Subject: Line follower robots for our hire fleet

Hello,

We hire robots to schools and clubs by the term, and we need a racing line follower kit. Pupils will build it, program it, race it and strip it again, and the next class will do the same. We expect to take 200 a year.

The tracks are indoors: white panels with a black line 20 mm wide, bends down to 250 mm radius and joints that step up to 1 mm. We want at least 3 m/s on the straight. The robot must notice a closed gate or another robot 700 mm ahead. Sooner or later a pupil will run it into a skirting board at full speed, and we would like it to survive that.

Ready to run, it has to fit a tray pocket 250 mm long, 155 mm wide and 60 mm high. The junior racing class allows 300 g.

Our lessons are written for the Arduino Nano (two rows of 15 pins, 15.24 mm apart), so please build round that. Pupils also add a four-pin serial radio and up to five three-pin gadgets, all at 2.54 mm pitch.

Our charging cabinets take 11.1 V three-cell lithium polymer packs with a two-pin JST RCY plug. The pack must come out for charging without tools, and one charge should last 20 minutes of hard running.

A small hobby-robot workshop will make the kits. It can take on one simple mould for the whole product and no more.

Regards,
Hire fleet manager

# The design

Sizes are in mm. The robot's left is +x, its nose points to −y, and the axle lies at y = 0.

## What the track asks

I plan for 260 g, or 2.55 N. With about four fifths of that on the driven tyres, they carry 2.04 N. At a friction of 0.9 they can push or brake with 1.84 N, which is 7.1 m/s².

- **Speed:** 3 m/s on a 32 tyre is 1,790 rpm.
- **Torque at slip:** 0.92 N × 16 = 15 mN m per wheel.
- **Stopping from 3 m/s:** 3² / (2 × 7.1) = 0.63 m, and a little more because braking takes load off the rear tyres. The 700 mm of warning leaves nothing to spare.
- **Line:** two sensor pitches must be less than 20, so that two sensors always see it.

## Where the weight and the sensors go

| Choice | Taken | Weighed against | Why the other loses |
|---|---|---|---|
| Steering | Two driven wheels, by difference in speed | Steered front axle with a servo | At 0.1 s per 60°, a 40° swing takes 0.07 s, and the robot travels 0.2 m meanwhile |
| Line sensors | 173 ahead of the axle | 60 ahead | 20 ms of warning at 3 m/s instead of 58 |
| Battery | Between the motors | On the spine, 104 further forward | 25 g × 104 / 167 moves 16 g from the tyres to the castors |
| Frame | One flat plate | Circuit board as frame | A broken nose would scrap the electronics |
| Frame | One flat plate | Moulded tub | It needs the only mould, which the tyres take |

The long nose has a limit. If the sensors follow a bend of 250, the axle runs on √(250² − 173²) = 180, so the robot still gets round.

Two plastic ball castors carry the nose, 92 apart, with the sensor bar between them. When the nose is about to lift, the tyres carry all 2.55 N and push with 2.3 N, so it lifts only if the centre of mass stands above 0.51 N × 167 / 2.3 N = 37. The plate, motors, wheels and pack have theirs below 19, so it stays down.

## Drive: grip is the limit at low speed

Each wheel has a bought 16 mm gearmotor with two spur stages, (28/12)² = 5.44 : 1.

| Per wheel | Needed | Available |
|---|---|---|
| Speed at 11.1 V | 1,790 rpm | 2,310 rpm without load |
| Torque | 15 mN m at slip | 35 mN m at stall, 8 mN m steady (estimates) |
| Driver current | 0.56 A at slip | 1.2 A steady, 3.2 A peak |

A 1,000 rpm version would reach only 1.5 m/s at 11.1 V.

The hub's width matters. Outboard of the shaft's retaining ring, a 23.5 hub would make the robot 160.6 wide, too much for the tray. I therefore turn a pocket in it, 18 across and 10.8 deep, which swallows the 16 gearbox. The robot is then 139 wide, and the tyre's middle stands only 1.7 outside the output bush. The hub stops on the ring, 1 clear of the deck. An M4 set screw bears on the shaft's flat, under the tyre.

The silicone tyre is moulded with a 21 bore and stretched on to a 22.5 seat. Fitted, it grows from 32 to about 33 outside.

## Holding a motor on polycarbonate

Polycarbonate crazes under lasting stress, so the screws must not bend the deck. The can lies on the deck on one of its flats, and a clamp stands over it with its feet flat on the deck and its roof 0.3 clear of the can. A foam pad in the roof, 22 × 9, is squeezed from 1.5 to 1. At 0.2 MPa it presses with 198 × 0.2 = 40 N, whatever the screws' torque.

The gearbox's back stops against the deck's edge. Outward, only friction holds: two faces × 40 N × 0.35 = 28 N, against less than 2 N from a tyre in a bend.

## The stack over the deck

The deck's top is 10 above the floor. The pack, with its hook-and-loop pad, reaches 14.4 above that. Standoffs of 20 carry the board, whose clipped leads above the pack are covered by a polyester sheet. That leaves 4 over the pack, enough to lift it off its 2 pad and for some swelling. A tape flag peels the pack off and draws it out to the rear.

The board holds the Nano's sockets, the motor driver, a resettable fuse for each motor, the 5 V converter, a slide switch, a start button, a mode switch, screw terminals, a four-way socket for the radio and five three-pin headers.

## The nose

The sensor bar has eight reflex sensors at 9.525 pitch. It hangs on two M2 screws with 0.8 spacers, which put the sensors 2.9 above the floor.

A bought M18 infrared switch, rated for 30 to 800, looks ahead. It stands 20 left of centre because the line sensor's plugs rise through the middle.

## Pieces and processes

| Piece | Material | Process at this volume | What it asks of the shape |
|---|---|---|---|
| Chassis plate | Polycarbonate, 3 | Milled with a 1 cutter; castor holes reamed | Corners rounded to 0.5, windows wider than the cutter |
| Motor clamp | PETG | Filament printing, on its outer end | 45° flanks, sloped pocket end |
| Motor pad | Silicone foam, 1.5 | Laser | Plain rectangle |
| Wheel hub | Aluminium 6061-T6 | Turning, drilling, tapping | Pocket and bore from one end |
| Tyre | Silicone | Pressed in the one mould | Parts at the tread's edge |
| Sensor bracket | Acrylic, 2 | Laser, bent hot | Inner bend radius 2 |
| Lead cover | PET, 0.5 | Laser | Flat, taped on |
| Carrier, sensor bar | FR4, 1.6 | Etched and soldered | Leads clipped to 1 |

Motors, castors, standoffs, the infrared switch, the Nano, the pack and all fasteners are bought.

## Leads

A ten-wire ribbon runs from the carrier along the spine to the sensor bar. The battery's lead passes under it to a JST RCY plug on the spine. Each motor has two leads, in the 5.5 gap between the pack and the motor's tags. The infrared switch has three, to a front terminal.

## Building and stripping

1. Press the castors up into the plate.
2. Lay each motor on the deck, set its clamp over it and tighten crosswise to 0.15 N m.
3. Push the hubs home, tighten the set screws and draw the tyres on over a cone.
4. Fit the sensor bar and push the ribbon's plugs on to its pins, then fit the bracket and infrared switch.
5. Fit the standoffs, the battery's pad, the carrier and the Nano.
6. Plug the ribbon's other end into the carrier, slide the pack in from behind and connect it.

The plate can be replaced without soldering.

## Check against the brief

| Target | Verdict |
|---|---|
| 250 × 155 × 60 | Met: 221 × 139 × about 53, at the ribbon's loop |
| 300 g | Met on an estimate of 260 g, which leaves 40 g for what the model lacks, the bumper included; weigh the first one with it |
| 3 m/s | Met on paper: 3.9 m/s without load at 11.1 V, and at 3 m/s the tyres still push with about 0.9 N, against castors that carry 0.51 N; to be tested loaded and with a low pack |
| 20 line | Met: two pitches are 19.05 |
| 250 bends | Met by geometry; speed in the bend to be tested |
| 1 steps | Met on paper at low speed: the lowest rim is 2.4 up, and both balls need 0.41 N of the 1.84 N; at 3 m/s to be tested |
| See 700 ahead | Met for a pale gate by the switch's rating of 800; dark objects and other robots, which show it no large flat face, to be tested. If it misses them, the robots need a pale tail panel |
| Full-speed crash | **Missed** |
| Nano and radio | Met: two 15-way sockets 15.24 apart and a four-way one, at 2.54 pitch. The radio shares D0 and D1 with USB, so unplug it to load a program; the tray leaves it 21 above its socket |
| Five gadgets | Met for digital signals: the five headers have D2, D3, D4, D8 and D11; none can read an analogue gadget |
| 11.1 V pack, out without tools | Met: three cells, a JST RCY plug, and 4 of headroom to lift it off its 2 pad |
| 20 minutes | To be tested: 2 × 0.3 A at steady torque plus 0.1 A empties 300 mAh in 26 minutes |
| 200 a year, one mould | Met: of the pieces made in the workshop, only the tyre is moulded |
| Built and stripped by every class | To be tested: castor holes, tyres and threads wear, and the screws need fresh threadlocker, safe on polycarbonate, each time |

**Crash.** The nose is cut to slim struts, which keeps weight off the castors. Its front bar is 2.5 × 3 between struts 16.4 apart. In acrylic it would splinter near 70 MPa × 3.1 mm³ × 8 / 16.4 = 106 N, and stopping 260 g within 1 takes 130 N from 1 m/s and 1,170 N from 3 m/s. The plate is therefore polycarbonate, which yields a little sooner, near 60 MPa or 91 N, but bends where acrylic splinters. I still expect the bar to stay bent above about 0.8 m/s, so the fleet needs spare plates. Before release the plate must also carry a foam bumper that bears on the whole nose, not on the front bar alone, within the 29 that the tray leaves. The bumper's depth has to be found by crashes at full speed, and its weight falls on the castors. The infrared switch's lens is only 3.2 behind the nose's tip and its bracket is acrylic: the bumper must shield the lens, and the bracket must become polycarbonate.

**Stopping.** From 3.9 m/s the robot needs 1.07 m, more than the switch can see. The program must hold it to about 2.5 m/s where there are gates.

**Castors.** Their plugs are 0.08 tight in the polycarbonate, which leaves a lasting stress round the holes, about 8 MPa by estimate. Whether the holes craze or wear loose when pupils strip the robot again and again is to be tested.

**Jammed wheel.** Stall takes 1.3 A at 12 V, above the driver's steady 1.2 A, so the program should cut the drive when the robot is stuck. Pupils write that program, and a stalled motor makes about 16 W of heat beside the pack, so each motor also has a resettable fuse, on top of the carrier because a tripped one stays hot. It holds 0.5 A and opens at 1 A. The 0.56 A at slip lasts only about 3 / 7.1 = 0.4 s in a start or a stop. With 9.2 Ω in the motor and up to 1 Ω in the fuse, stall takes 11.1 / 10.2 = 1.09 A, but only 0.97 A when the pack is down to 9.9 V. That is too little to be sure of opening it, so before release it must give way to a fuse that opens at a lower current. That the new one passes 0.56 A and opens at stall, even on a low pack, has to be tested.

**Gadgets.** The Nano has 22 signal pins. The line sensors take eight, the motors four, the radio two, and the start button, the infrared switch and the mode switch one each, which leaves five for the headers. A colour LED and a second mode switch would take four of those, so the robot has neither. None of the five can read an analogue gadget.

**Not yet in the model.** The model lacks the foam bumper, the sensor bar's eight reflex sensors and, on the carrier, the motor driver, the 5 V converter and the small parts that go with them. Room for them all has still to be shown.

design.py (build123d, millimetres) builds the pieces and their assembly, and ends with product, the parts list, where each made piece names the folder of its shop programs. Its other words: bodies: what moves as one, the first standing still; joins: how the copies of a body hold; joints: a tree, each at 0 in the pose drawn; holds_by: the pair that keeps a setting, or hand, or load; stops: copies that meet at the end of a range; couples: gears, screws, belts and cables; rolls: how it runs on the floor; cables: drawn only; order: each copy with the way it comes from, and how far; show: about six seconds of the product at work; along: threaded on before the wire is fixed; yearly: how many are made in a year; spec: the ratings, loads, sizes and flows of such a product; drives: what moves each axis. Part 1 of 2:

FILE: design.py
"""Line follower. The axle lies along x at y = 0, the nose points to -y, and the robot's left side is +x."""

import math

from build123d import *


UP = (Align.CENTER, Align.CENTER, Align.MIN)
DOWN = (Align.CENTER, Align.CENTER, Align.MAX)

# Screws and nuts: ISO 7045 (head diameter, head height, recess width) and ISO 4032 (across flats, height)
PAN_HEAD = {2: (4, 1.6, 2.1), 3: (5.6, 2.4, 3)}
HEX_NUT = {2: (4, 1.6), 3: (5.5, 2.4)}
M2_CLEAR, M3_CLEAR = 2.3, 3.3

# Wheel
TYRE_D, TYRE_W = 32, 20
TYRE_BORE = 21  # the hub stretches it 7 %, so that it still grips at full speed; drawn as moulded, 1 smaller outside than fitted
TYRE_EDGE = 0.5
HUB_X, HUB_L = 46, 23.5  # inner face from the centreline, length
HUB_FLANGE_D, HUB_FLANGE_T, HUB_SEAT_D, HUB_CHAMFER = 26.5, 1.5, 22.5, 0.3
HUB_POCKET_D = 18  # takes the gearbox's nose
HUB_BORE = 3  # reamed H7 for the 3 mm motor shaft
FACE_HOLE_D, FACE_HOLE_DEPTH, FACE_HOLE_R, FACE_HOLE_STEP = 2.5, 3, 7.5, 28
FACE_HOLE_ANGLES = [group + step * FACE_HOLE_STEP for group in (0, 180) for step in (-1, 0, 1)]
SET_SCREW_M, SET_SCREW_L, SET_SCREW_AT = 4, 8, 17.5  # under the tyre, from the hub's inner face; set with threadlocker
SET_TAP_DRILL, SET_DRILL_PAST = 3.3, 2  # the tap drill runs on past the axis
DRILL_POINT = 118
AXLE_Z = TYRE_D / 2

# Gearmotor of the 16 mm family; z runs out along the shaft from the gearbox's back
MOTOR_X = 45  # the gearbox's back stops against the deck's edge
CAN_D, CAN_FLATS, CAN_L, CAN_WALL = 15.5, 12, 25.5, 0.5
END_CAP_T, END_BOSS_D, END_BOSS_H = 1.5, 6, 1.3
TAG_X, TAG_W, TAG_T, TAG_OUT = 5.5, 1.6, 0.3, 2.3
ROTOR_SHAFT_D, ROTOR_BUSH_D, ROTOR_BUSH_L = 1.5, 4, 1.5
ARMATURE_D, ARMATURE_L, ARMATURE_Z, AIR_GAP = 10, 12, -11, 0.3
POLE_SHOE_T, POLE_WEB, POLE_SLOT, POLE_CORE_D = 0.8, 1.6, 1.2, 3.2
COIL_T, COIL_FROM, COIL_TO = 1.1, 1.8, 3.6
COMMUTATOR_D, COMMUTATOR_L, COMMUTATOR_Z, BRUSH_T = 3.2, 3.5, -22.5, 0.2
MAGNET_L, MAGNET_W = 15, 8.5
GEARBOX_D, GEARBOX_L, GEARBOX_WALL, GEARBOX_BACK, GEARBOX_FRONT = 16, 10.5, 0.6, 1, 2
MODULE, PINION_TEETH, GEAR_TEETH, BACKLASH = 0.2, 12, 28, 0.03  # two like stages, 5.44 : 1
GEAR_W, STAGE_1_Z, STAGE_2_Z, GEAR_PIN_D = 2, 1.3, 3.8, 1
GEAR_CENTRES = MODULE * (PINION_TEETH + GEAR_TEETH) / 2
SHAFT_D, SHAFT_FLAT, SHAFT_END, FLAT_L = 2.98, 1, 24.2, 11.5  # 3 mm D shaft; the flat is measured from the axis
OUT_BUSH_D, OUT_BUSH_COLLAR_D, OUT_BUSH_COLLAR_T = 5, 6, 0.8
RING_D, RING_T, RING_GROOVE_D = 5, 0.4, 2.3
RUN_PLAY, END_PLAY = 0.04, 0.1
CAN_BACK = -CAN_L - END_CAP_T
RING_Z = GEARBOX_L + OUT_BUSH_COLLAR_T + END_PLAY
HUB_POCKET_L = MOTOR_X + RING_Z + RING_T - HUB_X  # pushed home, the hub stops on the shaft's ring, 1 clear of the deck

# Chassis plate; the motors lie on it with a flat of their cans
PLATE_T = 3
DECK_Z = AXLE_Z - CAN_FLATS / 2
PLATE_Z = DECK_Z - PLATE_T
DECK_X, DECK_FRONT, SPINE_X, NOSE_BACK, EAR_X, NOSE_X = MOTOR_X, -28.1, 20.7, -146.5, 59, 58.5
PLATE_CORNER_R = 0.5  # of the 1 mm cutter
TAIL_EDGE = [(0, 41.3), (2.3, 38.8), (1.4, 37.8), (4.3, 35), (17.1, 35), (38, 39.5), (39.3, 40.2)]
EAR_EDGE = [(53.9, 40.2), (EAR_X, 35.1), (EAR_X, 32), (48.8, 22), (47.2, 22)]
DECK_EDGE = [(DECK_X, 19.8), (DECK_X, -16.4), (43.4, -16.6), (DECK_X, -19.7), (DECK_X, -23.1), (40.1, DECK_FRONT), (39.3, -28.3)]
SPINE_EDGE = [(SPINE_X, -73.6), (SPINE_X, -122), (27.7, NOSE_BACK), (30.2, NOSE_BACK)]
WING_EDGE = [(37, -149.4), (38.8, -152.6), (50.6, -157.6), (53.4, -156.6), (55.4, -157.4), (56.5, -159.8), (NOSE_X, -161.2), (NOSE_X, -169.4), (56.1, -171.2), (54.3, -174.1), (41, -176.5), (35.3, -176.5)]
NOSE_EDGE = [(32.4, -174.7), (30, -170.7), (19.1, -177), (13.7, -178), (2, -178), (0, -180)]
EAR_WINDOW = [(44.2, 27.2), (48.8, 29.7), (49.9, 28.3), (50.8, 29.1), (52.1, 29), (51, 30.8), (55.8, 33.6), (51, 33.6), (49, 32.6), (49, 37.2), (46.6, 39), (46.6, 31.3), (44.2, 29.9)]
TAIL_WINDOWS = [[(20, 33.1), (31.2, 33.9), (28, 36), (20, 34.3)], [(33.1, 34.6), (38.4, 38.2), (29.8, 36.4)]]  # struts 1.3 and windows 2.1 wide
CROSS_SLOTS = [[(4, 10.4), (7.7, 10.4), (14.9, 22.6), (13.4, 26.1)], [(4, 2), (13.4, -13.7), (14.9, -10.2), (7.7, 2)]]
STRUT_WINDOWS = [
    [(SPINE_X, DECK_FRONT), (SPINE_X, -29), (28.5, -47.8), (36.8, DECK_FRONT)],
    [(SPINE_X, -35), (SPINE_X, -66.8), (27.3, -50.6)],
    [(SPINE_X, -128), (SPINE_X, NOSE_BACK), (25.9, NOSE_BACK)],
]
SPINE_SLOT_W = 2.8
SPINE_SLOTS = [(7.2, -36, -48, 1), (9.8, -56.6, -71.3, 1), (12.4, -79.5, -116, 1), (9.7, -126.3, -140.4, -1)]  # inner side, back, front, slant
NOSE_WINDOWS = [  # struts 1.3 wide
    [(28, -168.3), (26.6, -166.5), (25.4, -165.9), (22.6, -167.6), (21.3, -172.6)],
    [(21, -168.6), (10.6, -175.4), (14.3, -175.4), (18.4, -174.5), (19.8, -173.2)],
]
PLUG_WINDOW = [(15.6, -161.4), (19.9, -164.6), (24.5, -164.6), (15.8, -170.2)]
FRONT_WINDOW = [(14.2, -171.5), (8.2, -175.5), (0.8, -175.5), (0, -176.3)]
SPARE_HOLES = [(16.5, 30.1), (16.5, 0.7), (22.8, -24.2), (23.2, 21)]

# Motor clamp; x runs out along the axle from the middle of its four holes, z up from the deck
CLAMP_X, CLAMP_PITCH_X, CLAMP_PITCH_Y = 28.6, 24, 29.4
CLAMP_L, SADDLE_L, SADDLE_R, SADDLE_H = 32.4, 27, 10, 14.6
CLAMP_EDGE = 0.4
SEAT_D, ROOF_PLAY = 16, 0.3  # 16 mm motor seat; the feet stand flat on the deck and the roof stays clear of the can
RIB_R, RIB_PLAY = 0.8, 0.05  # a rib along each side of the seat centres the can
# A firm foam pad in the roof, 0.2 MPa when squeezed by a third, presses the can on to the deck with 40 N, whatever the screws' torque
PAD_L, PAD_W, PAD_T, PAD_SQUEEZE, PAD_PLAY, PAD_R = 22, 9, 1.5, 0.5, 0.2, 0.5  # drawn unsqueezed
PAD_X, PAD_Z = MOTOR_X - CAN_L / 2 - CLAMP_X, CAN_FLATS - PAD_SQUEEZE
FOOT_H, FOOT_Y, FOOT_W, FOOT_CORNER, WAIST_Y = 4.5, 17.7, 7.2, 2, 12.5
CHEVRON_TIPS, CHEVRON_L, CHEVRON_W, CHEVRON_STROKE, CHEVRON_DEPTH = (13.3, -0.7), 7.4, 7.6, 1.3, 0.5

# Castor: a roller-ball unit whose hollow, tapered plug is pushed up through the nose as far as its collar, which takes the load
CASTOR_X, CASTOR_Y = 46, -166.8
CASTOR_HOLE, CASTOR_GRIP = 10.5, 0.08  # reamed H7; what the plug is larger
CASTOR_TIP_D, CASTOR_PLUG_L, CASTOR_BORE, CASTOR_THROAT = 9.8, 8, 7.4, 4.4
CASTOR_COLLAR_D, CASTOR_COLLAR_T, CASTOR_CUP_D, CASTOR_LIP_D, CASTOR_CUP_L = 13, 1.2, 11.2, 9.8, 4.6
CASTOR_BALL_D = 9
CASTOR_SEAT_T = 0.6  # the dome over the ball

# Standoffs and carrier board; the parts' places are measured from the carrier's middle
STANDOFF_L, STANDOFF_AF, STANDOFF_PITCH_X, STANDOFF_PITCH_Y = 20, 4.7, 51, 45
CARRIER_Y, CARRIER_L, CARRIER_W, CARRIER_R, BOARD_T, CARRIER_HOLE = 2.5, 57, 51, 3, 1.6, 3.2
CARRIER_Z = DECK_Z + STANDOFF_L
CARRIER_TOP = CARRIER_Z + BOARD_T
TERMINAL_STEP, TERMINAL_ROW = 10.5, 19.7
REAR_TERMINALS = [(k * TERMINAL_STEP, TERMINAL_ROW) for k in (-1, 0, 1)]  # right motor, supply, left motor
FRONT_TERMINAL_AT, BUTTON_AT, DIP_AT, SWITCH_AT = (10.8, -19), (-18.3, 18.2), (18.7, 18.2), (0, 8.9)
NANO_AT, SERIAL_AT, SPARE_AT, LINE_HEADER_AT = (-5.6, -4.1), (23, 0.1), (22, -9.3), (-9, -20.6)

# Pin headers and sockets, 2.54 mm pitch with 0.64 mm square pins
PITCH, PIN, PIN_HOLE, PIN_OUT, HEADER_H = 2.54, 0.64, 1, 6, 2.5
PIN_TAIL = BOARD_T + 1  # all leads are clipped 1 past their board
SOCKET_H, CONTACT_W, CONTACT_L = 7.1, 1.3, 5.8
GRIP = 0.02  # what a contact or a moulding is tighter than the pin that it holds
JUMPER_W, JUMPER_L, JUMPER_MOUTH, JUMPER_CRIMP = 2.5, 14, 1.7, 4
LINE_WIRES, SERIAL_PINS, SPARE_COLUMNS, SPARE_ROWS = 10, 4, 3, 5

# Screw terminal, 3.5 mm pitch; the wires enter from -y
POLE_PITCH, TERMINAL_END, TERMINAL_H, TERMINAL_FRONT, TERMINAL_BACK = 3.5, 0.2, 8.6, 3, 3.6
TERMINAL_SIDE = [(-TERMINAL_FRONT, 0), (TERMINAL_BACK, 0), (TERMINAL_BACK, 3.8), (1.9, TERMINAL_H), (-2, TERMINAL_H), (-TERMINAL_FRONT, 5.2)]
CAGE_W, CAGE_L, CAGE_Z, CAGE_H, CAGE_WALL = 2.7, 3.6, 0.8, 3.6, 0.4
TERMINAL_SCREW_D, TERMINAL_SCREW_TOP, TERMINAL_PIN, TERMINAL_HOLE = 2.8, 7.4, 0.9, 1.2
CHEEK_T, DIMPLE_D, DIMPLE_DEPTH, DIMPLE_Z = 0.4, 0.9, 0.2, 1.8

# Slide switch, push button and DIP switch
SWITCH_L, SWITCH_W, SWITCH_H, SWITCH_PIN_PITCH, SWITCH_HOLE = 12.8, 6.6, 6.4, 4.7, 1.6
LEVER_L, LEVER_W, LEVER_H, LEVER_SUNK, SWITCH_TRAVEL, SWITCH_COVER_T = 3.4, 4.2, 5, 1.4, 2.8, 0.4
BUTTON_W, BUTTON_BODY_H, BUTTON_COVER_T, BUTTON_D, BUTTON_H, BUTTON_TRAVEL = 6, 3.2, 0.3, 3.5, 4.6, 0.25
BUTTON_LEGS = (4.5, 8)
DIP_W, DIP_L, DIP_H, DIP_ROWS, DIP_HOLE = 3.9, 9.9, 5.5, 7.62, 0.8
SLIDER_W, SLIDER_L, SLIDER_H, SLIDER_SUNK, DIP_TRAVEL = 1.4, 1.6, 1.3, 1, 2

# Resettable fuse of each motor, size 1812; on top of the carrier, away from the pack, because a tripped one stays hot
FUSE_AT, FUSE_L, FUSE_W, FUSE_H, FUSE_NOTCH_R = (14, 8.9), 4.5, 3.2, 0.8, 0.4

# Controller: Arduino Nano, two rows of 15 pins 15.24 apart; z up from its board's underside
NANO_L, NANO_W, NANO_PINS, NANO_ROWS, NANO_HOLE = 43.2, 17.8, 15, 15.24, 1.8
NANO_Z = CARRIER_TOP + SOCKET_H + HEADER_H
USB_X, USB_L, USB_W, USB_H, USB_WALL = -19, 9.2, 7.7, 3.9, 0.3  # mini-B socket
USB_TONGUES = [(0, 4, 2.2, 1.2), (-2.6, 2.2, 0.6, 0.6), (2.6, 2.2, 0.6, 0.6)]  # lanced in its top: y, length, width at root and tip
USB_TONGUE_ROOT, USB_LANCE = 1.4, 0.4
MCU_X, MCU_W, MCU_H, MCU_SPAN, MCU_PITCH = -5.5, 7, 1.1, 9.4, 0.8
RESET_X, RESET_W, RESET_L, RESET_H = 5.2, 3.6, 6.1, 1.8
RESONATOR_AT, NANO_RESISTOR_X, NANO_LED_X, NANO_LED_PITCH = (-0.3, 4), 8.8, 11.7, 2.2
ICSP_X = 19.05

# Line sensor bar: eight reflex sensors at 9.525, holes 69.85 apart; y runs back from the holes, z up from its floor side
BAR_Y, BAR_L, BAR_W, BAR_EDGE, BAR_HOLES, BAR_HOLE = -165.5, 74.9, 12.7, 2.54, 69.85, 2.2
LINE_SENSORS, LINE_SENSOR_PITCH, LINE_SENSOR_Y, LINE_SENSOR_H = 8, 9.525, -7.4, 1.7
BAR_PINS, BAR_HEADER_AT = 11, (-3.8, -1.3)  # ground, 5 V, emitter control (left open), eight outputs
BAR_SPARE_PINS = [((0, 1.3), 8), ((27.9, 1.3), 4), ((-29.1, 1.3), 2)]  # rows left empty: second row, break-off end, bypass
BAR_BREAK_X, BAR_BREAK_HOLES, BAR_BREAK_D, BAR_BREAK_YS = 18.4, 5.1, 0.5, (1.5, 0.4, -0.7, -5.9, -7, -8.1, -9.2)
SPACER_D, SPACER_T, SPACER_BORE = 6, 0.8, 1.95  # sets the sensors 3 mm over the floor, and grips its screw, which then stays in the bar
BAR_Z = PLATE_Z - SPACER_T - BOARD_T

# Obstacle sensor, M18 x 1, and its bracket
BRACKET_X, BRACKET_Y, BRACKET_PITCH = 19.75, -154.2, 14.5
BRACKET_W, BRACKET_T, BRACKET_BEND_R, BRACKET_BACK, BRACKET_FRONT, BRACKET_BORE = 26, 2, 2, 5.8, 7.2, 18.3
BRACKET_CORNER_R = 0.5
EYE_H = 20  # the sensor's axis over the deck
BARREL_D, BARREL_PITCH, BARREL_BORE, BARREL_BACK, BARREL_FRONT, THREAD_DEPTH = 18, 1, 14.6, 31, 13.8, 0.06  # lengths from the bracket's middle
BARREL_PLAIN_D, BARREL_PLAIN_L = 17.2, 3.8
EYE_CAP_T, EYE_SPIGOT, RELIEF_AT, RELIEF_D, RELIEF_TIP_D, RELIEF_L, RELIEF_BORE = 1.5, 2, (2.3, -2.3), 7.2, 6, 8.5, 4.4
TRIMMER_AT, TRIMMER_D, LAMP_AT, LAMP_D = (-4.3, 2.5), 3, (4, 3.6), 3
LENS_T, LENS_D, LENS_PITCH = 2.4, 6, 6.6
RING_NUT_D, RING_NUT_L, KNURL_L, KNURL_RIBS, KNURL_DEPTH, RING_NUT_AF = 23, 7.5, 3.7, 60, 0.35, 20.6
EYE_Y = BRACKET_Y - BRACKET_FRONT + BRACKET_T / 2
EYE_Z = DECK_Z + EYE_H

# Battery between the motors, and its plug on the spine
BATTERY_W, BATTERY_L, BATTERY_H, BATTERY_R, BATTERY_CELLS = 20, 48, 12, 1.5, 3  # three 402048 pouch cells
GUARD_L, GUARD_T = 3, 1  # the protection board at the pack's front end
BATTERY_Y = CARRIER_Y + GUARD_L / 2
SLEEVE_T, TAPE_W, TAPE_L, TAPE_T = 0.2, 15, 40, 2  # the pad with both its halves
TAB_W, TAB_T, TAB_LAP, TAB_OUT = 8, 0.1, 15, 11  # an upright flag of tape by which the pack is peeled off and drawn out
JST_AT, JST_TURN = (12.9, -46.7), 9  # back end of the socket
JST_L, JST_BACK_W, JST_SHROUD_W, JST_SHROUD_L, JST_H, JST_WALL, JST_PITCH = 19.5, 6.4, 7.4, 9.5, 4.2, 0.7, 2.5
JST_PLUG_L, JST_PLUG_IN = 11, 8.5

# Insulating cover under the carrier's leads; it leaves 4 over the pack, to swell and to peel. y is measured from the carrier's middle
COVER_W, COVER_L, COVER_T, COVER_R, COVER_Y = 26, 45, 0.5, 2, -0.5
COVER_TAPE_L, COVER_TAPE_W, COVER_TAPE_T, COVER_TAPE_YS = 24, 4, 1.1, (14.5, -15.5)  # between the rows of leads
COVER_Z = CARRIER_Z - COVER_TAPE_T - COVER_T

# Wires
SIGNAL_D, POWER_D, RIBBON_PITCH = 1.3, 1.5, 1.4


def both_sides(points):
    """Places on the left side, and the same on the right."""
    return [(side * x, y) for side in (1, -1) for x, y in points]


def across(half):
    """A whole outline from its left half, which runs from back to front."""
    return half + [(-x, y) for x, y in reversed(half) if x]


def row(count, pitch):
    """Evenly spaced places about zero."""
    return [(k - (count - 1) / 2) * pitch for k in range(count)]


def grid(at, columns, rows, pitch_x=PITCH, pitch_y=PITCH):
    return [(at[0] + x, at[1] + y) for y in row(rows, pitch_y) for x in row(columns, pitch_x)]


def wired(pins):
    """The sensor bar's pins but the third, which is left open."""
    return pins[:2] + pins[3:]


CLAMP_HOLES = both_sides(grid((CLAMP_X, 0), 2, 2, CLAMP_PITCH_X, CLAMP_PITCH_Y))
STANDOFF_HOLES = grid((0, CARRIER_Y), 2, 2, STANDOFF_PITCH_X, STANDOFF_PITCH_Y)
BRACKET_HOLES = grid((BRACKET_X, BRACKET_Y), 2, 1, BRACKET_PITCH)
BAR_SCREWS = grid((0, BAR_Y), 2, 1, BAR_HOLES)
CASTORS = both_sides([(CASTOR_X, CASTOR_Y)])
CARRIER_PINS = grid((LINE_HEADER_AT[0], CARRIER_Y + LINE_HEADER_AT[1]), LINE_WIRES, 1)
NOSE_PINS = wired(grid((BAR_HEADER_AT[0], BAR_Y + BAR_HEADER_AT[1]), BAR_PINS, 1))


# ---------------------------------------------------------------- made pieces


def outline(points):
    """A face through the points, whichever way they run."""
    area = sum(a[0] * b[1] - b[0] * a[1] for a, b in zip(points, points[1:] + points[:1]))
    return Face(Wire.make_polygon(points if area > 0 else points[::-1]))


def spine_slot(x, back, front, slant):
    inner, outer = (x, x + SPINE_SLOT_W)[::slant]
    return [(outer, back), (inner, back - SPINE_SLOT_W), (inner, front), (outer, front + SPINE_SLOT_W)]


def make_chassis_plate():
    windows = [EAR_WINDOW, *TAIL_WINDOWS, *CROSS_SLOTS, *STRUT_WINDOWS, *NOSE_WINDOWS, *(spine_slot(*slot) for slot in SPINE_SLOTS)]
    with BuildPart() as plate:
        with BuildSketch() as blank:
            add(outline(across(TAIL_EDGE + EAR_EDGE + DECK_EDGE + SPINE_EDGE + WING_EDGE + NOSE_EDGE)))
            add([outline([(side * x, y) for x, y in window]) for window in windows for side in (1, -1)], mode=Mode.SUBTRACT)
            add([outline(across(PLUG_WINDOW)), outline(across(FRONT_WINDOW))], mode=Mode.SUBTRACT)
            fillet(blank.vertices(), PLATE_CORNER_R)  # what the cutter leaves; sharp corners would also start cracks
            with Locations(*CLAMP_HOLES, *STANDOFF_HOLES, *both_sides(BRACKET_HOLES + SPARE_HOLES)):
                Circle(M3_CLEAR / 2, mode=Mode.SUBTRACT)
            with Locations(*BAR_SCREWS):
                Circle(M2_CLEAR / 2, mode=Mode.SUBTRACT)
            with Locations(*CASTORS):
                Circle(CASTOR_HOLE / 2, mode=Mode.SUBTRACT)
        extrude(amount=PLATE_T)
    return plate.part


def make_motor_clamp():
    end, axis = CLAMP_L / 2, CAN_FLATS / 2
    flank = FOOT_Y - WAIST_Y  # at 45 degrees, so that the clamp prints standing on its outer end
    foot = [(end, FOOT_Y - FOOT_CORNER), (end - FOOT_CORNER, FOOT_Y), (end - FOOT_W, FOOT_Y), (end - FOOT_W - flank, WAIST_Y)]
    side = foot + [(-x, y) for x, y in reversed(foot)]
    with BuildPart() as clamp:
        with BuildSketch():
            add(outline(side + [(x, -y) for x, y in reversed(side)]))
            with Locations((-end, 0)):  # room for the motor's tags
                Rectangle(2 * (CLAMP_L - SADDLE_L), 2 * SADDLE_R, mode=Mode.SUBTRACT)
        extrude(amount=FOOT_H)
        chamfer(clamp.edges().group_by(Axis.Z)[-1].filter_by(lambda e: abs(e.center().Y) > SADDLE_R + 1), CLAMP_EDGE)
        with BuildPart():  # saddle
            with BuildSketch(Plane.YZ.offset(end)):
                with Locations((0, axis)):
                    Circle(SADDLE_R)
                    Rectangle(2 * SADDLE_R, axis, align=(Align.CENTER, Align.MAX))
                Rectangle(2 * SADDLE_R, SADDLE_H, align=(Align.CENTER, Align.MIN), mode=Mode.INTERSECT)
            saddle = extrude(amount=-SADDLE_L)
            chamfer(saddle.edges().filter_by(Plane.YZ).filter_by(lambda e: e.center().Z > 1), CLAMP_EDGE)
        with BuildSketch(Plane.YZ):  # seat of the can
            with Locations((0, axis)):
                Circle(SEAT_D / 2)
                Rectangle(SEAT_D, axis, align=(Align.CENTER, Align.MAX))
            Rectangle(SEAT_D, CAN_FLATS + ROOF_PLAY, align=(Align.CENTER, Align.MIN), mode=Mode.INTERSECT)
            with Locations(*grid((0, axis), 2, 1, CAN_D + 2 * (RIB_PLAY + RIB_R))):
                Circle(RIB_R, mode=Mode.SUBTRACT)
        extrude(amount=end, both=True, mode=Mode.SUBTRACT)
        mouth = clamp.edges().filter_by(Axis.X).group_by(Axis.Z)[0].filter_by(lambda e: abs(e.center().Y) < SADDLE_R - 1)
        chamfer(mouth, 0.5)  # lead-in over the can
        with BuildSketch(Plane.XZ):  # pocket of the pad; its inner end slopes, so that it prints without support
            inner, outer = (PAD_X + x for x in row(2, PAD_L + 2 * PAD_PLAY))
            add(outline([(outer, PAD_Z), (outer, PAD_Z + PAD_T), (inner, PAD_Z + PAD_T), (inner - PAD_T, PAD_Z)]))
        extrude(amount=PAD_W / 2 + PAD_PLAY, both=True, mode=Mode.SUBTRACT)
        with BuildSketch(Plane.XY.offset(SADDLE_H)):
            half, notch = CHEVRON_W / 2, CHEVRON_STROKE * CHEVRON_L / (CHEVRON_W / 2)
            with Locations(*[(tip, 0) for tip in CHEVRON_TIPS]):
                add(outline([(0, 0), (-CHEVRON_L, half), (-CHEVRON_L, half - CHEVRON_STROKE), (-notch, 0), (-CHEVRON_L, CHEVRON_STROKE - half), (-CHEVRON_L, -half)]))
        extrude(amount=-CHEVRON_DEPTH, mode=Mode.SUBTRACT)
        with GridLocations(CLAMP_PITCH_X, CLAMP_PITCH_Y, 2, 2):
            Hole(M3_CLEAR / 2)
    return clamp.part


def make_motor_pad():
    with BuildPart() as pad:
        with BuildSketch():
            RectangleRounded(PAD_L, PAD_W, PAD_R)
        extrude(amount=PAD_T)
    return pad.part


def make_lead_cover():
    with BuildPart() as cover:
        with BuildSketch():
            RectangleRounded(COVER_W, COVER_L, COVER_R)
        extrude(amount=COVER_T)
    return cover.part


def drilled(plane, diameter, depth):
    """What a twist drill takes out below a plane, its point included."""
    point = diameter / 2 / math.tan(math.radians(DRILL_POINT / 2))
    with BuildPart(plane) as hole:
        Cylinder(diameter / 2, depth, align=DOWN)
        with Locations((0, 0, -depth)):
            Cone(0, diameter / 2, point, align=DOWN)
    return hole.part


def make_wheel_hub():
    flange, seat, pocket, bore = HUB_FLANGE_D / 2, HUB_SEAT_D / 2, HUB_POCKET_D / 2, HUB_BORE / 2
    with BuildPart() as hub:
        with BuildSketch(Plane.XZ) as section:
            add(outline([(pocket, 0), (flange, 0), (flange, HUB_FLANGE_T), (seat, HUB_FLANGE_T), (seat, HUB_L - HUB_FLANGE_T), (flange, HUB_L - HUB_FLANGE_T),
                         (flange, HUB_L), (bore, HUB_L), (bore, HUB_POCKET_L), (pocket, HUB_POCKET_L)]))
            chamfer(section.vertices().filter_by(lambda v: min(v.Y, HUB_L - v.Y) < 0.01 or v.X < bore + 0.01), HUB_CHAMFER)
        revolve(axis=Axis.Z)
        for angle in FACE_HOLE_ANGLES:
            add(drilled(Plane(Rot(0, 0, angle) * Pos(FACE_HOLE_R, 0, HUB_L)), FACE_HOLE_D, FACE_HOLE_DEPTH), mode=Mode.SUBTRACT)
        mouth = Plane((0, seat, SET_SCREW_AT), z_dir=(0, 1, 0))
        add(drilled(mouth, SET_TAP_DRILL, seat + SET_DRILL_PAST), mode=Mode.SUBTRACT)
        with Locations(mouth):
            Cylinder(SET_SCREW_M / 2, seat, align=DOWN, mode=Mode.SUBTRACT)  # M4
    return hub.part


def make_tyre():
    with BuildPart() as tyre:
        with BuildSketch():
            Circle(TYRE_D / 2)
            Circle(TYRE_BORE / 2, mode=Mode.SUBTRACT)
        extrude(amount=TYRE_W)
        fillet(tyre.edges().filter_by(GeomType.CIRCLE).group_by(SortBy.RADIUS)[-1], TYRE_EDGE)
    return tyre.part


def make_sensor_bracket():
    """z up from the deck, x and y from the middle of its two screws."""
    back = BRACKET_T - BRACKET_FRONT
    with BuildPart() as bracket:
        with BuildSketch(Plane.YZ) as side:
            add(outline([(BRACKET_BACK, 0), (BRACKET_BACK, BRACKET_T), (back, BRACKET_T), (back, EYE_H), (-BRACKET_FRONT, EYE_H), (-BRACKET_FRONT, 0)]))
            fillet(side.vertices().sort_by_distance((back, BRACKET_T, 0))[0], BRACKET_BEND_R)
            fillet(side.vertices().sort_by_distance((-BRACKET_FRONT, 0, 0))[0], BRACKET_BEND_R + BRACKET_T)
        extrude(amount=BRACKET_W / 2, both=True)
        fillet(bracket.edges().filter_by(Axis.Z).group_by(Axis.Y)[-1], BRACKET_CORNER_R)
        with Locations(Plane((0, back, EYE_H), z_dir=(0, -1, 0))):
            Cylinder(BRACKET_W / 2, BRACKET_T, align=UP)
            Cylinder(BRACKET_BORE / 2, BRACKET_T, align=UP, mode=Mode.SUBTRACT)  # clears M18 x 1
        with GridLocations(BRACKET_PITCH, 1, 2, 1):
            Cylinder(M3_CLEAR / 2, BRACKET_T, align=UP, mode=Mode.SUBTRACT)
    return bracket.part


def make_carrier_board():
    pins = grid(NANO_AT, NANO_PINS, 2, PITCH, NANO_ROWS) + grid(LINE_HEADER_AT, LINE_WIRES, 1) + grid(SERIAL_AT, SERIAL_PINS, 1) + grid(SPARE_AT, SPARE_COLUMNS, SPARE_ROWS)
    poles = [pole for at in REAR_TERMINALS for pole in grid(at, 2, 1, POLE_PITCH)] + grid(FRONT_TERMINAL_AT, 3, 1, POLE_PITCH)
    holes = [(CARRIER_HOLE, grid((0, 0), 2, 2, STANDOFF_PITCH_X, STANDOFF_PITCH_Y)), (PIN_HOLE, pins), (TERMINAL_HOLE, poles),
             (SWITCH_HOLE, grid(SWITCH_AT, 3, 1, SWITCH_PIN_PITCH)), (DIP_HOLE, grid(DIP_AT, 1, 2, pitch_y=DIP_ROWS))]
    with BuildPart() as board:
        with BuildSketch():
            RectangleRounded(CARRIER_L, CARRIER_W, CARRIER_R)
            for diameter, places in holes:
                with Locations(*places):
                    Circle(diameter / 2, mode=Mode.SUBTRACT)
        extrude(amount=BOARD_T)
    return board.part


def make_sensor_bar():
    with BuildPart() as board:
        with BuildSketch():
            with Locations((0, BAR_EDGE - BAR_W / 2)):
                Rectangle(BAR_L, BAR_W)
            with Locations(*grid((0, 0), 2, 1, BAR_HOLES), *grid((BAR_BREAK_X, 0), 2, 1, BAR_BREAK_HOLES)):
                Circle(BAR_HOLE / 2, mode=Mode.SUBTRACT)
            with Locations(*[pin for at, count in [(BAR_HEADER_AT, BAR_PINS), *BAR_SPARE_PINS] for pin in grid(at, count, 1)]):
                Circle(PIN_HOLE / 2, mode=Mode.SUBTRACT)
            with Locations(*[(BAR_BREAK_X, y) for y in BAR_BREAK_YS]):  # where two sensors may be broken off
                Circle(BAR_BREAK_D / 2, mode=Mode.SUBTRACT)
        extrude(amount=BOARD_T)
    return board.part


# ---------------------------------------------------------------- bought: gearmotor


def can_section(inset=0):
    with BuildSketch() as section:
        Circle(CAN_D / 2 - inset)
        Rectangle(CAN_D, CAN_FLATS - 2 * inset, mode=Mode.INTERSECT)
    return section.sketch


def gear_section(teeth):
    """Involute teeth of 20 degrees. A pinion has a tooth on the y axis, and a gear a gap."""
    pitch = MODULE * teeth / 2
    base, tip, root = pitch * math.cos(math.radians(20)), pitch + MODULE, pitch - 1.25 * MODULE
    involute = lambda r: math.tan(math.acos(base / r)) - math.acos(base / r)
    half = lambda r: math.degrees((math.pi * MODULE / 2 - BACKLASH) / (2 * pitch) + involute(pitch) - involute(max(r, base)))
    at = lambda r, angle: (r * math.cos(math.radians(angle)), r * math.sin(math.radians(angle)))
    step, edges = 360 / teeth, []
    for k in range(teeth):
        mid = (k + (teeth == GEAR_TEETH) / 2) * step
        edges += [Edge.make_three_point_arc(*(at(r, mid + way * half(r)) for r in (root, pitch, tip))) for way in (-1, 1)]
        edges.append(Edge.make_three_point_arc(*(at(tip, mid + way * half(tip)) for way in (-1, 0, 1))))
        edges.append(Edge.make_three_point_arc(at(root, mid + half(root)), at(root, mid + step / 2), at(root, mid + step - half(root))))
    return Face(Wire(edges))


def make_motor_can():
    with BuildPart() as can:
        extrude(can_section(), amount=-CAN_L)
        extrude(can_section(CAN_WALL).moved(Pos(0, 0, -ROTOR_BUSH_L)), amount=-CAN_L, mode=Mode.SUBTRACT)
        Hole(ROTOR_BUSH_D / 2)
    return can.part


def make_motor_magnet():
    with BuildPart() as magnet:
        with BuildSketch(Plane.XY.offset(ARMATURE_Z)):
            Circle(CAN_D / 2 - CAN_WALL)
            Circle(ARMATURE_D / 2 + AIR_GAP, mode=Mode.SUBTRACT)
            Rectangle(CAN_D, MAGNET_W, align=(Align.MIN, Align.CENTER), mode=Mode.INTERSECT)
        extrude(amount=MAGNET_L / 2, both=True)
    return magnet.part


def make_motor_end_cap():
    with BuildPart() as cap:
        extrude(can_section().moved(Pos(0, 0, -CAN_L)), amount=-END_CAP_T)
        with BuildSketch(Plane.XY.offset(-CAN_L)):  # spigot in the can
            add(can_section(CAN_WALL))
            add(can_section(2.5 * CAN_WALL), mode=Mode.SUBTRACT)
        extrude(amount=END_CAP_T)
        with Locations((0, 0, CAN_BACK)):
            Cylinder(END_BOSS_D / 2, END_BOSS_H, align=DOWN)
            Hole(ROTOR_BUSH_D / 2)
        with GridLocations(2 * TAG_X, 1, 2, 1):
            Box(TAG_T, TAG_W, 3 * CAN_L, mode=Mode.SUBTRACT)
    return cap.part


def make_motor_brush():
    """A solder tag through the end cap, with the leaf that lies on the commutator."""
    lies = COMMUTATOR_D / 2 + BRUSH_T / 2
    with BuildPart() as brush:
        with Locations((TAG_X, 0, CAN_BACK - TAG_OUT)):
            Box(TAG_T, TAG_W, COMMUTATOR_Z - CAN_BACK + TAG_OUT, align=UP)
        with BuildSketch(Plane.XY.offset(COMMUTATOR_Z)):
            with Locations((TAG_X, 0)):
                Rectangle(TAG_T, lies, align=(Align.CENTER, Align.MIN))
            with Locations((TAG_X + TAG_T / 2, lies)):
                Rectangle(TAG_X + 1, BRUSH_T, align=(Align.MAX, Align.CENTER))
        extrude(amount=TAG_W / 2, both=True)
    return brush.part


def make_rotor_bush():
    with BuildPart() as bush:
        Cylinder(ROTOR_BUSH_D / 2, ROTOR_BUSH_L, align=DOWN)
        Hole((ROTOR_SHAFT_D + RUN_PLAY) / 2)
    return bush.part


def make_motor_rotor():
    """Shaft, three-pole stack, commutator, thrust sleeve and pinion."""
    back = CAN_BACK - END_BOSS_H
    with BuildPart() as rotor:
        with Locations((0, 0, back)):
            Cylinder(ROTOR_SHAFT_D / 2, STAGE_1_Z - back, align=UP)
        with Locations((0, 0, back + ROTOR_BUSH_L + END_PLAY)):
            Cylinder(ROTOR_SHAFT_D / 2 + 0.5, -back - 2 * (ROTOR_BUSH_L + END_PLAY), align=UP)
        with BuildSketch(Plane.XY.offset(ARMATURE_Z)):
            Circle(ARMATURE_D / 2)
            Circle(ARMATURE_D / 2 - POLE_SHOE_T, mode=Mode.SUBTRACT)
            with PolarLocations(ARMATURE_D / 2, 3, start_angle=60):
                Rectangle(4 * POLE_SHOE_T, POLE_SLOT, mode=Mode.SUBTRACT)
            with PolarLocations(0, 3):
                Rectangle((ARMATURE_D - POLE_SHOE_T) / 2, POLE_WEB, align=(Align.MIN, Align.CENTER))
            Circle(POLE_CORE_D / 2)
        extrude(amount=ARMATURE_L / 2, both=True)
        with Locations((0, 0, COMMUTATOR_Z)):
            Cylinder(COMMUTATOR_D / 2, COMMUTATOR_L)
        extrude(gear_section(PINION_TEETH).moved(Pos(0, 0, STAGE_1_Z)), amount=GEAR_W, dir=(0, 0, 1))
    return rotor.part


def make_motor_winding():
    with BuildPart() as coils:
        for pole in range(3):
            with BuildSketch(Plane(Rot(0, 0, 120 * pole) * Plane.YZ.offset(COIL_FROM).location)):
                with Locations((0, ARMATURE_Z)):
                    RectangleRounded(POLE_WEB + 2 * COIL_T, ARMATURE_L + 2 * COIL_T, COIL_T)
                    Rectangle(POLE_WEB, ARMATURE_L, mode=Mode.SUBTRACT)
            extrude(amount=COIL_TO - COIL_FROM)
    return coils.part


def make_gearbox_housing():
    with BuildPart() as housing:
        Cylinder(GEARBOX_D / 2, GEARBOX_L, align=UP)
        chamfer(housing.edges().filter_by(GeomType.CIRCLE), 0.3)
        with Locations((0, 0, GEARBOX_BACK)):
            Cylinder(GEARBOX_D / 2 - GEARBOX_WALL, GEARBOX_L - GEARBOX_BACK - GEARBOX_FRONT, align=UP, mode=Mode.SUBTRACT)
            Cylinder(OUT_BUSH_D / 2, GEARBOX_L, align=UP, mode=Mode.SUBTRACT)
        Hole(MODULE * (PINION_TEETH + 4) / 2)
        with Locations((0, GEAR_CENTRES, 0)):  # the cluster's pin, with a shoulder at each end
            Cylinder(GEAR_PIN_D / 2, GEARBOX_L, align=UP)
            Cylinder(GEAR_PIN_D, STAGE_1_Z - END_PLAY, align=UP)
        with Locations((0, GEAR_CENTRES, GEARBOX_L)):
            Cylinder(GEAR_PIN_D, GEARBOX_L - STAGE_2_Z - GEAR_W - END_PLAY, align=DOWN)
    return housing.part


def make_cluster_gear():
    with BuildPart() as cluster:
        for teeth, height in ((GEAR_TEETH, GEAR_W), (PINION_TEETH, STAGE_2_Z + GEAR_W - STAGE_1_Z)):
            extrude(gear_section(teeth).moved(Pos(0, 0, STAGE_1_Z)), amount=height, dir=(0, 0, 1))
        Hole((GEAR_PIN_D + RUN_PLAY) / 2)
    return cluster.part


def make_output_shaft():
    with BuildPart() as shaft:
        with Locations((0, 0, STAGE_2_Z)):
            Cylinder(SHAFT_D / 2, SHAFT_END - STAGE_2_Z, align=UP)
        chamfer(shaft.edges().sort_by(Axis.Z)[-1], 0.3)
        with BuildSketch(Plane.XY.offset(RING_Z)):
            Circle(SHAFT_D)
            Circle(RING_GROOVE_D / 2, mode=Mode.SUBTRACT)
        extrude(amount=RING_T, mode=Mode.SUBTRACT)
        with Locations((0, SHAFT_FLAT, SHAFT_END)):
            Box(SHAFT_D, SHAFT_D, FLAT_L, align=(Align.CENTER, Align.MIN, Align.MAX), mode=Mode.SUBTRACT)
        extrude(gear_section(GEAR_TEETH).moved(Pos(0, 0, STAGE_2_Z)), amount=GEAR_W, dir=(0, 0, 1))
    return shaft.part


def make_output_bush():
    with BuildPart() as bush:
        with Locations((0, 0, GEARBOX_L)):
            Cylinder(OUT_BUSH_COLLAR_D / 2, OUT_BUSH_COLLAR_T, align=UP)
            Cylinder(OUT_BUSH_D / 2, GEARBOX_L - STAGE_2_Z - GEAR_W - END_PLAY, align=DOWN)
            Hole((SHAFT_D + RUN_PLAY) / 2)
    return bush.part


def make_retaining_ring():
    with BuildPart() as ring:
        with BuildSketch(Plane.XY.offset(RING_Z)):
            Circle(RING_D / 2)
            Circle(RING_GROOVE_D / 2, mode=Mode.SUBTRACT)
            Rectangle(RING_D, 0.85 * RING_GROOVE_D, align=(Align.MIN, Align.CENTER), mode=Mode.SUBTRACT)
        extrude(amount=RING_T)
    return ring.part


# ---------------------------------------------------------------- bought: castor, obstacle sensor, battery


def make_castor_body():
    """z up from the plate's underside."""
    plug, collar, ball = (CASTOR_HOLE + CASTOR_GRIP) / 2, CASTOR_COLLAR_D / 2, CASTOR_BALL_D / 2
    with BuildPart() as body:
        with BuildSketch(Plane.XZ):
            add(outline([(0, -CASTOR_CUP_L), (CASTOR_LIP_D / 2, -CASTOR_CUP_L), (CASTOR_CUP_D / 2, -CASTOR_CUP_L / 2), (CASTOR_CUP_D / 2, -CASTOR_COLLAR_T),
                         (collar, -CASTOR_COLLAR_T), (collar, 0), (plug, 0), (plug, PLATE_T), (CASTOR_TIP_D / 2, CASTOR_PLUG_L), (0, CASTOR_PLUG_L)]))
        revolve(axis=Axis.Z)
        chamfer(body.edges().sort_by(Axis.Z)[-1], 0.3)
        with BuildPart(mode=Mode.SUBTRACT):  # the hollow, down to the dome
            Cylinder(CASTOR_BORE / 2, CASTOR_PLUG_L, align=UP)
            with Locations((0, 0, ball - PLATE_Z)):
                Sphere(ball + CASTOR_SEAT_T, mode=Mode.SUBTRACT)
        Hole(CASTOR_THROAT / 2)
        with Locations((0, 0, ball - PLATE_Z)):
            Sphere(ball + RUN_PLAY, mode=Mode.SUBTRACT)
    return body.part


def make_castor_ball():
    with BuildPart() as ball:
        Sphere(CASTOR_BALL_D / 2)
    return ball.part


def make_sensor_barrel():
    """z runs back along the sensor from the middle of the bracket, and y is up."""
    crest, start = BARREL_D / 2, BARREL_PLAIN_L - BARREL_FRONT
    flank, ridges = crest - THREAD_DEPTH / 2, round(2 * (BARREL_BACK - start) / BARREL_PITCH)
    with BuildPart() as barrel:
        with BuildSketch(Plane.XZ):
            with BuildLine():
                Polyline((flank, start), (BARREL_PLAIN_D / 2, start), (BARREL_PLAIN_D / 2, -BARREL_FRONT), (BARREL_BORE / 2, -BARREL_FRONT), (BARREL_BORE / 2, BARREL_BACK), (flank, BARREL_BACK))
                for k in range(ridges):
                    z = start + k * BARREL_PITCH / 2
                    ThreePointArc((flank, z), (crest - k % 2 * THREAD_DEPTH, z + BARREL_PITCH / 4), (flank, z + BARREL_PITCH / 2))
            make_face()
        revolve(axis=Axis.Z)
    return barrel.part


def make_sensor_cap():
    with BuildPart() as cap:
        with Locations((0, 0, BARREL_BACK)):
            Cylinder(BARREL_PLAIN_D / 2, EYE_CAP_T, align=UP)
            Cylinder(BARREL_BORE / 2, EYE_SPIGOT, align=DOWN)
        with Locations((0, 0, BARREL_BACK + EYE_CAP_T)):
            with Locations(RELIEF_AT):
                Cone(RELIEF_D / 2, RELIEF_TIP_D / 2, RELIEF_L, align=UP)
                Hole(RELIEF_BORE / 2)
            with Locations(LAMP_AT):
                Sphere(LAMP_D / 2)
            with Locations(TRIMMER_AT):
                Hole(TRIMMER_D / 2)
    return cap.part


def make_sensor_lens():
    with BuildPart() as lens:
        with Locations((0, 0, -BARREL_FRONT)):
            Cylinder(BARREL_PLAIN_D / 2, LENS_T, align=DOWN)
            Cylinder(BARREL_BORE / 2, EYE_SPIGOT, align=UP)
        with Locations((0, 0, -BARREL_FRONT - LENS_T)):
            Cylinder(BARREL_BORE / 2, LENS_T / 2, align=UP, mode=Mode.SUBTRACT)
        with Locations(*[(x, 0, -BARREL_FRONT - LENS_T / 2) for x in row(2, LENS_PITCH)]):  # emitter and receiver
            Cone(LENS_D / 4, LENS_D / 2, LENS_T / 3, align=DOWN)
    return lens.part


def make_sensor_circuit():
    """The board in the barrel with its emitter, receiver, demodulator and trimmer"""
    front, back = EYE_SPIGOT - BARREL_FRONT, BARREL_BACK - EYE_SPIGOT
    with BuildPart() as circuit:
        with Locations((0, 0, front + 6)):
            Box(BARREL_BORE - 0.1, 1, back - front - 6, align=UP)
        with Locations(*[(x, 0, front) for x in row(2, LENS_PITCH)]):
            Cylinder(2.5, 8, align=UP)
        with Locations((0, 1.2, 8)):
            Box(4, 1.5, 5)
        with Locations((TRIMMER_AT[0] + 1, TRIMMER_AT[1] - 0.5, back)):
            Box(4.5, 4, 6, align=DOWN)
    return circuit.part


def make_ring_nut():
    with BuildPart() as nut:
        with BuildSketch():
            RegularPolygon(RING_NUT_AF / 2, 6, major_radius=False)
            Circle(RING_NUT_D / 2 - KNURL_DEPTH, mode=Mode.INTERSECT)
        extrude(amount=RING_NUT_L)
        with BuildSketch():
            Circle(RING_NUT_D / 2)
            with PolarLocations(RING_NUT_D / 2, KNURL_RIBS):
                Circle(KNURL_DEPTH, mode=Mode.SUBTRACT)
        extrude(amount=KNURL_L)
        Hole(BARREL_D / 2)  # M18 x 1
    return nut.part


def make_battery():
    cell = BATTERY_H / BATTERY_CELLS
    with BuildPart() as pack:
        with BuildSketch(Plane.XZ):
            with Locations(*[(0, BATTERY_H / 2 + z) for z in row(BATTERY_CELLS, cell)]):
                RectangleRounded(BATTERY_W, cell, BATTERY_R)
            with Locations((0, BATTERY_H / 2)):
                Rectangle(BATTERY_W - BATTERY_R, BATTERY_H - cell)
        extrude(amount=BATTERY_L / 2, both=True)
    return pack.part


def battery_section(y, grow=0):
    with BuildSketch(Plane.XZ.offset(-y)) as section:
        with Locations((0, BATTERY_H / 2)):
            RectangleRounded(BATTERY_W + 2 * grow, BATTERY_H + 2 * grow, BATTERY_R + grow)
    return section.sketch


def make_battery_guard():
    """The pack's protection board; its parts face the cells"""
    face = GUARD_T - GUARD_L - BATTERY_L / 2
    parts = [((0, 8.5), (5, 4.4, 1.1)), ((-4, 3), (3.3, 3.3, 0.9)), ((0, 3), (3.3, 3.3, 0.9)), ((5, 3), (1.6, 3.2, 0.8)), ((5.5, 6), (1.2, 1.2, GUARD_L - GUARD_T))]
    with BuildPart() as guard:
        extrude(battery_section(face), amount=GUARD_T)
        for (x, z), (width, height, proud) in parts:  # chip, two cut-off transistors, fuse, thermistor
            with Locations((x, face, z)):
                Box(width, proud, height, align=(Align.CENTER, Align.MIN, Align.CENTER))
    return guard.part

def make_battery_sleeve():
    """Shrunk round the cells and their board, and over the rims of both ends"""
    back, length = BATTERY_L / 2, BATTERY_L + GUARD_L
    with BuildPart() as sleeve:
        extrude(battery_section(back + SLEEVE_T, SLEEVE_T), amount=length + 2 * SLEEVE_T)
        extrude(battery_section(back), amount=length, mode=Mode.SUBTRACT)
        extrude(battery_section(0, -1), amount=length, both=True, mode=Mode.SUBTRACT)
    return sleeve.part


def make_battery_tape():
    with BuildPart() as tape:
        Box(TAPE_W, TAPE_L, TAPE_T, align=UP)
    return tape.part


def make_battery_tab():
    """One strip of tape, stuck to both flanks of the pack and to itself behind it."""
    back, wide = BATTERY_L / 2 + SLEEVE_T, BATTERY_W + 2 * SLEEVE_T
    ahead = (Align.CENTER, Align.MAX)
    with BuildPart() as tab:
        with BuildSketch(Plane.XY.offset(BATTERY_H / 2)):
            with Locations((0, back + TAB_T)):
                Rectangle(wide + 2 * TAB_T, TAB_LAP + TAB_T, align=ahead)
            with Locations((0, back)):
                Rectangle(wide, TAB_LAP, align=ahead, mode=Mode.SUBTRACT)
                Rectangle(2 * TAB_T, TAB_OUT, align=(Align.CENTER, Align.MIN))
        extrude(amount=TAB_W / 2, both=True)
    return tab.part


def make_cover_tape():
    with BuildPart() as tape:
        Box(COVER_TAPE_L, COVER_TAPE_W, COVER_TAPE_T, align=DOWN)
    return tape.part


def make_supply_socket():
    """JST RCY receptacle, lying on z = 0, its mouth toward -y."""
    lying = (Align.CENTER, Align.MIN, Align.MIN)
    with BuildPart() as socket:
        with Locations((0, -JST_L, 0)):
            Box(JST_BACK_W, JST_L, JST_H, align=lying)
            Box(JST_SHROUD_W, JST_SHROUD_L, JST_H, align=lying)
        chamfer(socket.edges().filter_by(Axis.Y).group_by(Axis.Z)[-1], 0.4)
        with Locations((0, -JST_L, JST_WALL)):
            Box(JST_SHROUD_W - 2 * JST_WALL, JST_PLUG_IN, JST_H - 2 * JST_WALL, align=lying, mode=Mode.SUBTRACT)
        with Locations(*[(x, 0, JST_H / 2) for x in row(2, JST_PITCH)]):
            Box(2, 2 * JUMPER_CRIMP, 2, mode=Mode.SUBTRACT)
    return socket.part


def make_battery_plug():
    mouth = JST_PLUG_IN - JST_L - JST_PLUG_L
    with BuildPart() as plug:
        with Locations((0, mouth, JST_H / 2)):
            Box(JST_SHROUD_W - 2 * JST_WALL, JST_PLUG_L, JST_H - 2 * JST_WALL + GRIP, align=(Align.CENTER, Align.MIN, Align.CENTER))
            with GridLocations(JST_PITCH, 1, 2, 1):
                Box(2, 2 * JUMPER_CRIMP, 2, mode=Mode.SUBTRACT)
    return plug.part


# ---------------------------------------------------------------- bought: parts of the boards; z = 0 is the board's top


def make_header_bar(columns, rows=1):
    with BuildPart() as bar:
        with BuildSketch() as cells:
            with GridLocations(PITCH, PITCH, columns, rows):
                RegularPolygon(1.45, 8, major_radius=False, rotation=22.5)
            Rectangle(columns * PITCH, rows * PITCH, mode=Mode.INTERSECT)
            with GridLocations(PITCH, PITCH, columns, rows):
                Rectangle(PIN - GRIP, PIN - GRIP, mode=Mode.SUBTRACT)
        extrude(cells.sketch, amount=HEADER_H)
    return bar.part


def make_header_pin():
    with BuildPart() as pin:
        with Locations((0, 0, -PIN_TAIL)):
            Box(PIN, PIN, PIN_TAIL + HEADER_H + PIN_OUT, align=UP)
        chamfer(pin.edges().filter_by(Plane.XY), 0.15)
    return pin.part


def make_socket_strip(count):
    with BuildPart() as strip:
        Box(count * PITCH, HEADER_H, SOCKET_H, align=UP)
        with GridLocations(PITCH, 1, count, 1):
            Box(CONTACT_W - GRIP, CONTACT_W - GRIP, SOCKET_H, align=UP, mode=Mode.SUBTRACT)
    return strip.part


def make_socket_contacts(count):
    with BuildPart() as contacts:
        with GridLocations(PITCH, 1, count, 1):
            Box(CONTACT_W, CONTACT_W, CONTACT_L, align=UP)
            Box(PIN, PIN, PIN_TAIL, align=DOWN)
            with Locations((0, 0, SOCKET_H - PIN_OUT - 0.3)):
                Box(PIN - GRIP, PIN, PIN_OUT, align=UP, mode=Mode.SUBTRACT)
    return contacts.part


def make_jumper_plug():
    with BuildPart() as plug:
        Box(JUMPER_W, JUMPER_W, JUMPER_L, align=UP)
        chamfer(plug.edges().filter_by(Axis.Z), 0.15)
        Box(PIN - GRIP, PIN, PIN_OUT + 0.5, align=UP, mode=Mode.SUBTRACT)
        with Locations((0, 0, JUMPER_L)):
            Box(JUMPER_MOUTH, JUMPER_MOUTH, JUMPER_CRIMP, align=DOWN, mode=Mode.SUBTRACT)
        with Locations((0, -JUMPER_W / 2, JUMPER_L / 2)):  # window of the contact's latch
            Box(1.4, 0.6, 3, mode=Mode.SUBTRACT)
    return plug.part


def make_terminal_housing(poles):
    length = poles * POLE_PITCH + 2 * TERMINAL_END
    with BuildPart() as housing:
        with BuildSketch(Plane.YZ):
            add(outline(TERMINAL_SIDE))
        extrude(amount=length / 2, both=True)
        with GridLocations(length - CHEEK_T, 1, 2, 1):  # the end walls run straight up beside the sloping front
            Box(CHEEK_T, TERMINAL_FRONT, TERMINAL_H, align=(Align.CENTER, Align.MAX, Align.MIN))
        with Locations(Plane((0, TERMINAL_BACK, DIMPLE_Z), z_dir=(0, 1, 0))):
            Hole(DIMPLE_D / 2, DIMPLE_DEPTH)
        with GridLocations(POLE_PITCH, 1, poles, 1):
            with Locations((0, CAGE_L / 2, CAGE_Z)):
                Box(CAGE_W, CAGE_L + TERMINAL_FRONT, CAGE_H, align=(Align.CENTER, Align.MAX, Align.MIN), mode=Mode.SUBTRACT)
            with Locations((0, 0, CAGE_Z + CAGE_H)):
                Cylinder(TERMINAL_SCREW_D / 2 + 0.1, TERMINAL_H, align=UP, mode=Mode.SUBTRACT)
            Hole(TERMINAL_PIN / 2)
    return housing.part


def make_terminal_clamps(poles):
    with BuildPart() as clamps:
        with GridLocations(POLE_PITCH, 1, poles, 1):
            with Locations((0, 0, CAGE_Z)):
                Box(CAGE_W, CAGE_L, CAGE_H, align=UP)
                Cylinder(TERMINAL_PIN / 2, CAGE_Z + PIN_TAIL, align=DOWN)
            with Locations((0, -CAGE_WALL, CAGE_Z + CAGE_H / 2)):  # the wire's way
                Box(CAGE_W - 2 * CAGE_WALL, CAGE_L, CAGE_W - 2 * CAGE_WALL, mode=Mode.SUBTRACT)
            with Locations((0, 0, TERMINAL_SCREW_TOP)):
                Cylinder(TERMINAL_SCREW_D / 2, TERMINAL_SCREW_TOP - CAGE_Z - CAGE_H, align=DOWN)
                Box(TERMINAL_SCREW_D, 0.5, 1.4, rotation=(0, 0, 30), mode=Mode.SUBTRACT)
                Box(0.5, 1.8, 1.4, rotation=(0, 0, 30), mode=Mode.SUBTRACT)
    return clamps.part


def make_power_switch():
    with BuildPart() as body:
        Box(SWITCH_L, SWITCH_W, SWITCH_H, align=UP)
        fillet(body.edges().filter_by(Axis.X).group_by(Axis.Z)[-1], 0.4)
        with Locations((0, 0, SWITCH_H - LEVER_SUNK)):
            Box(LEVER_L + SWITCH_TRAVEL, LEVER_W + 0.2, LEVER_SUNK, align=UP, mode=Mode.SUBTRACT)
            Box(LEVER_L + 3 * SWITCH_TRAVEL + END_PLAY, LEVER_W + 0.2, LEVER_SUNK - SWITCH_COVER_T, align=UP, mode=Mode.SUBTRACT)
        with GridLocations(SWITCH_PIN_PITCH, 1, 3, 1):
            Box(1.2, 0.6, PIN_TAIL, align=DOWN)
    return body.part


def make_power_lever():
    """At the +x end of its travel, which is off."""
    with BuildPart() as lever:
        with Locations((SWITCH_TRAVEL / 2, 0, SWITCH_H - LEVER_SUNK)):
            Box(LEVER_L, LEVER_W, LEVER_SUNK + LEVER_H, align=UP)
            Box(LEVER_L + 2 * SWITCH_TRAVEL, LEVER_W, LEVER_SUNK - SWITCH_COVER_T, align=UP)  # closes the slot at any setting
        chamfer(lever.edges().filter_by(Axis.Y).group_by(Axis.Z)[-1], 0.5)
        with Locations(*[(SWITCH_TRAVEL / 2 + x, 0, SWITCH_H + LEVER_H) for x in row(3, 0.75)]):  # grip
            Box(0.3, LEVER_W, 0.5, mode=Mode.SUBTRACT)
    return lever.part


def make_button_body():
    with BuildPart() as body:
        Box(BUTTON_W, BUTTON_W, BUTTON_BODY_H, align=UP)
        with Locations((0, 0, BUTTON_BODY_H)):
            Cylinder(BUTTON_D / 2 + RUN_PLAY, 1 + BUTTON_TRAVEL, align=DOWN, mode=Mode.SUBTRACT)
            with GridLocations(4.2, 4.2, 2, 2):  # studs that hold the cover
                Cylinder(0.5, 2 * BUTTON_COVER_T, align=UP)
    return body.part


def make_button_frame():
    """The steel cover and the four legs."""
    with BuildPart() as frame:
        with BuildSketch(Plane.XY.offset(BUTTON_BODY_H)):
            RectangleRounded(BUTTON_W, BUTTON_W, 0.4)
            Circle(BUTTON_D / 2 + RUN_PLAY, mode=Mode.SUBTRACT)
            with GridLocations(4.2, 4.2, 2, 2):
                Circle(0.5, mode=Mode.SUBTRACT)
        extrude(amount=BUTTON_COVER_T)
        with GridLocations(BUTTON_LEGS[0], (BUTTON_LEGS[1] + BUTTON_W + 1) / 2, 2, 2):
            Box(0.8, (BUTTON_LEGS[1] + 1 - BUTTON_W) / 2, 0.6, align=UP)
    return frame.part


def make_button_plunger():
    with BuildPart() as plunger:
        with Locations((0, 0, BUTTON_H)):
            Cylinder(BUTTON_D / 2, BUTTON_H - BUTTON_BODY_H + 1, align=DOWN)
        fillet(plunger.edges().sort_by(Axis.Z)[-1], 0.3)
    return plunger.part


def make_motor_fuse():
    with BuildPart() as fuse:
        Box(FUSE_L, FUSE_W, FUSE_H, align=UP)
        with GridLocations(FUSE_L, 1, 2, 1):  # plated notches
            Cylinder(FUSE_NOTCH_R, FUSE_H, align=UP, mode=Mode.SUBTRACT)
    return fuse.part
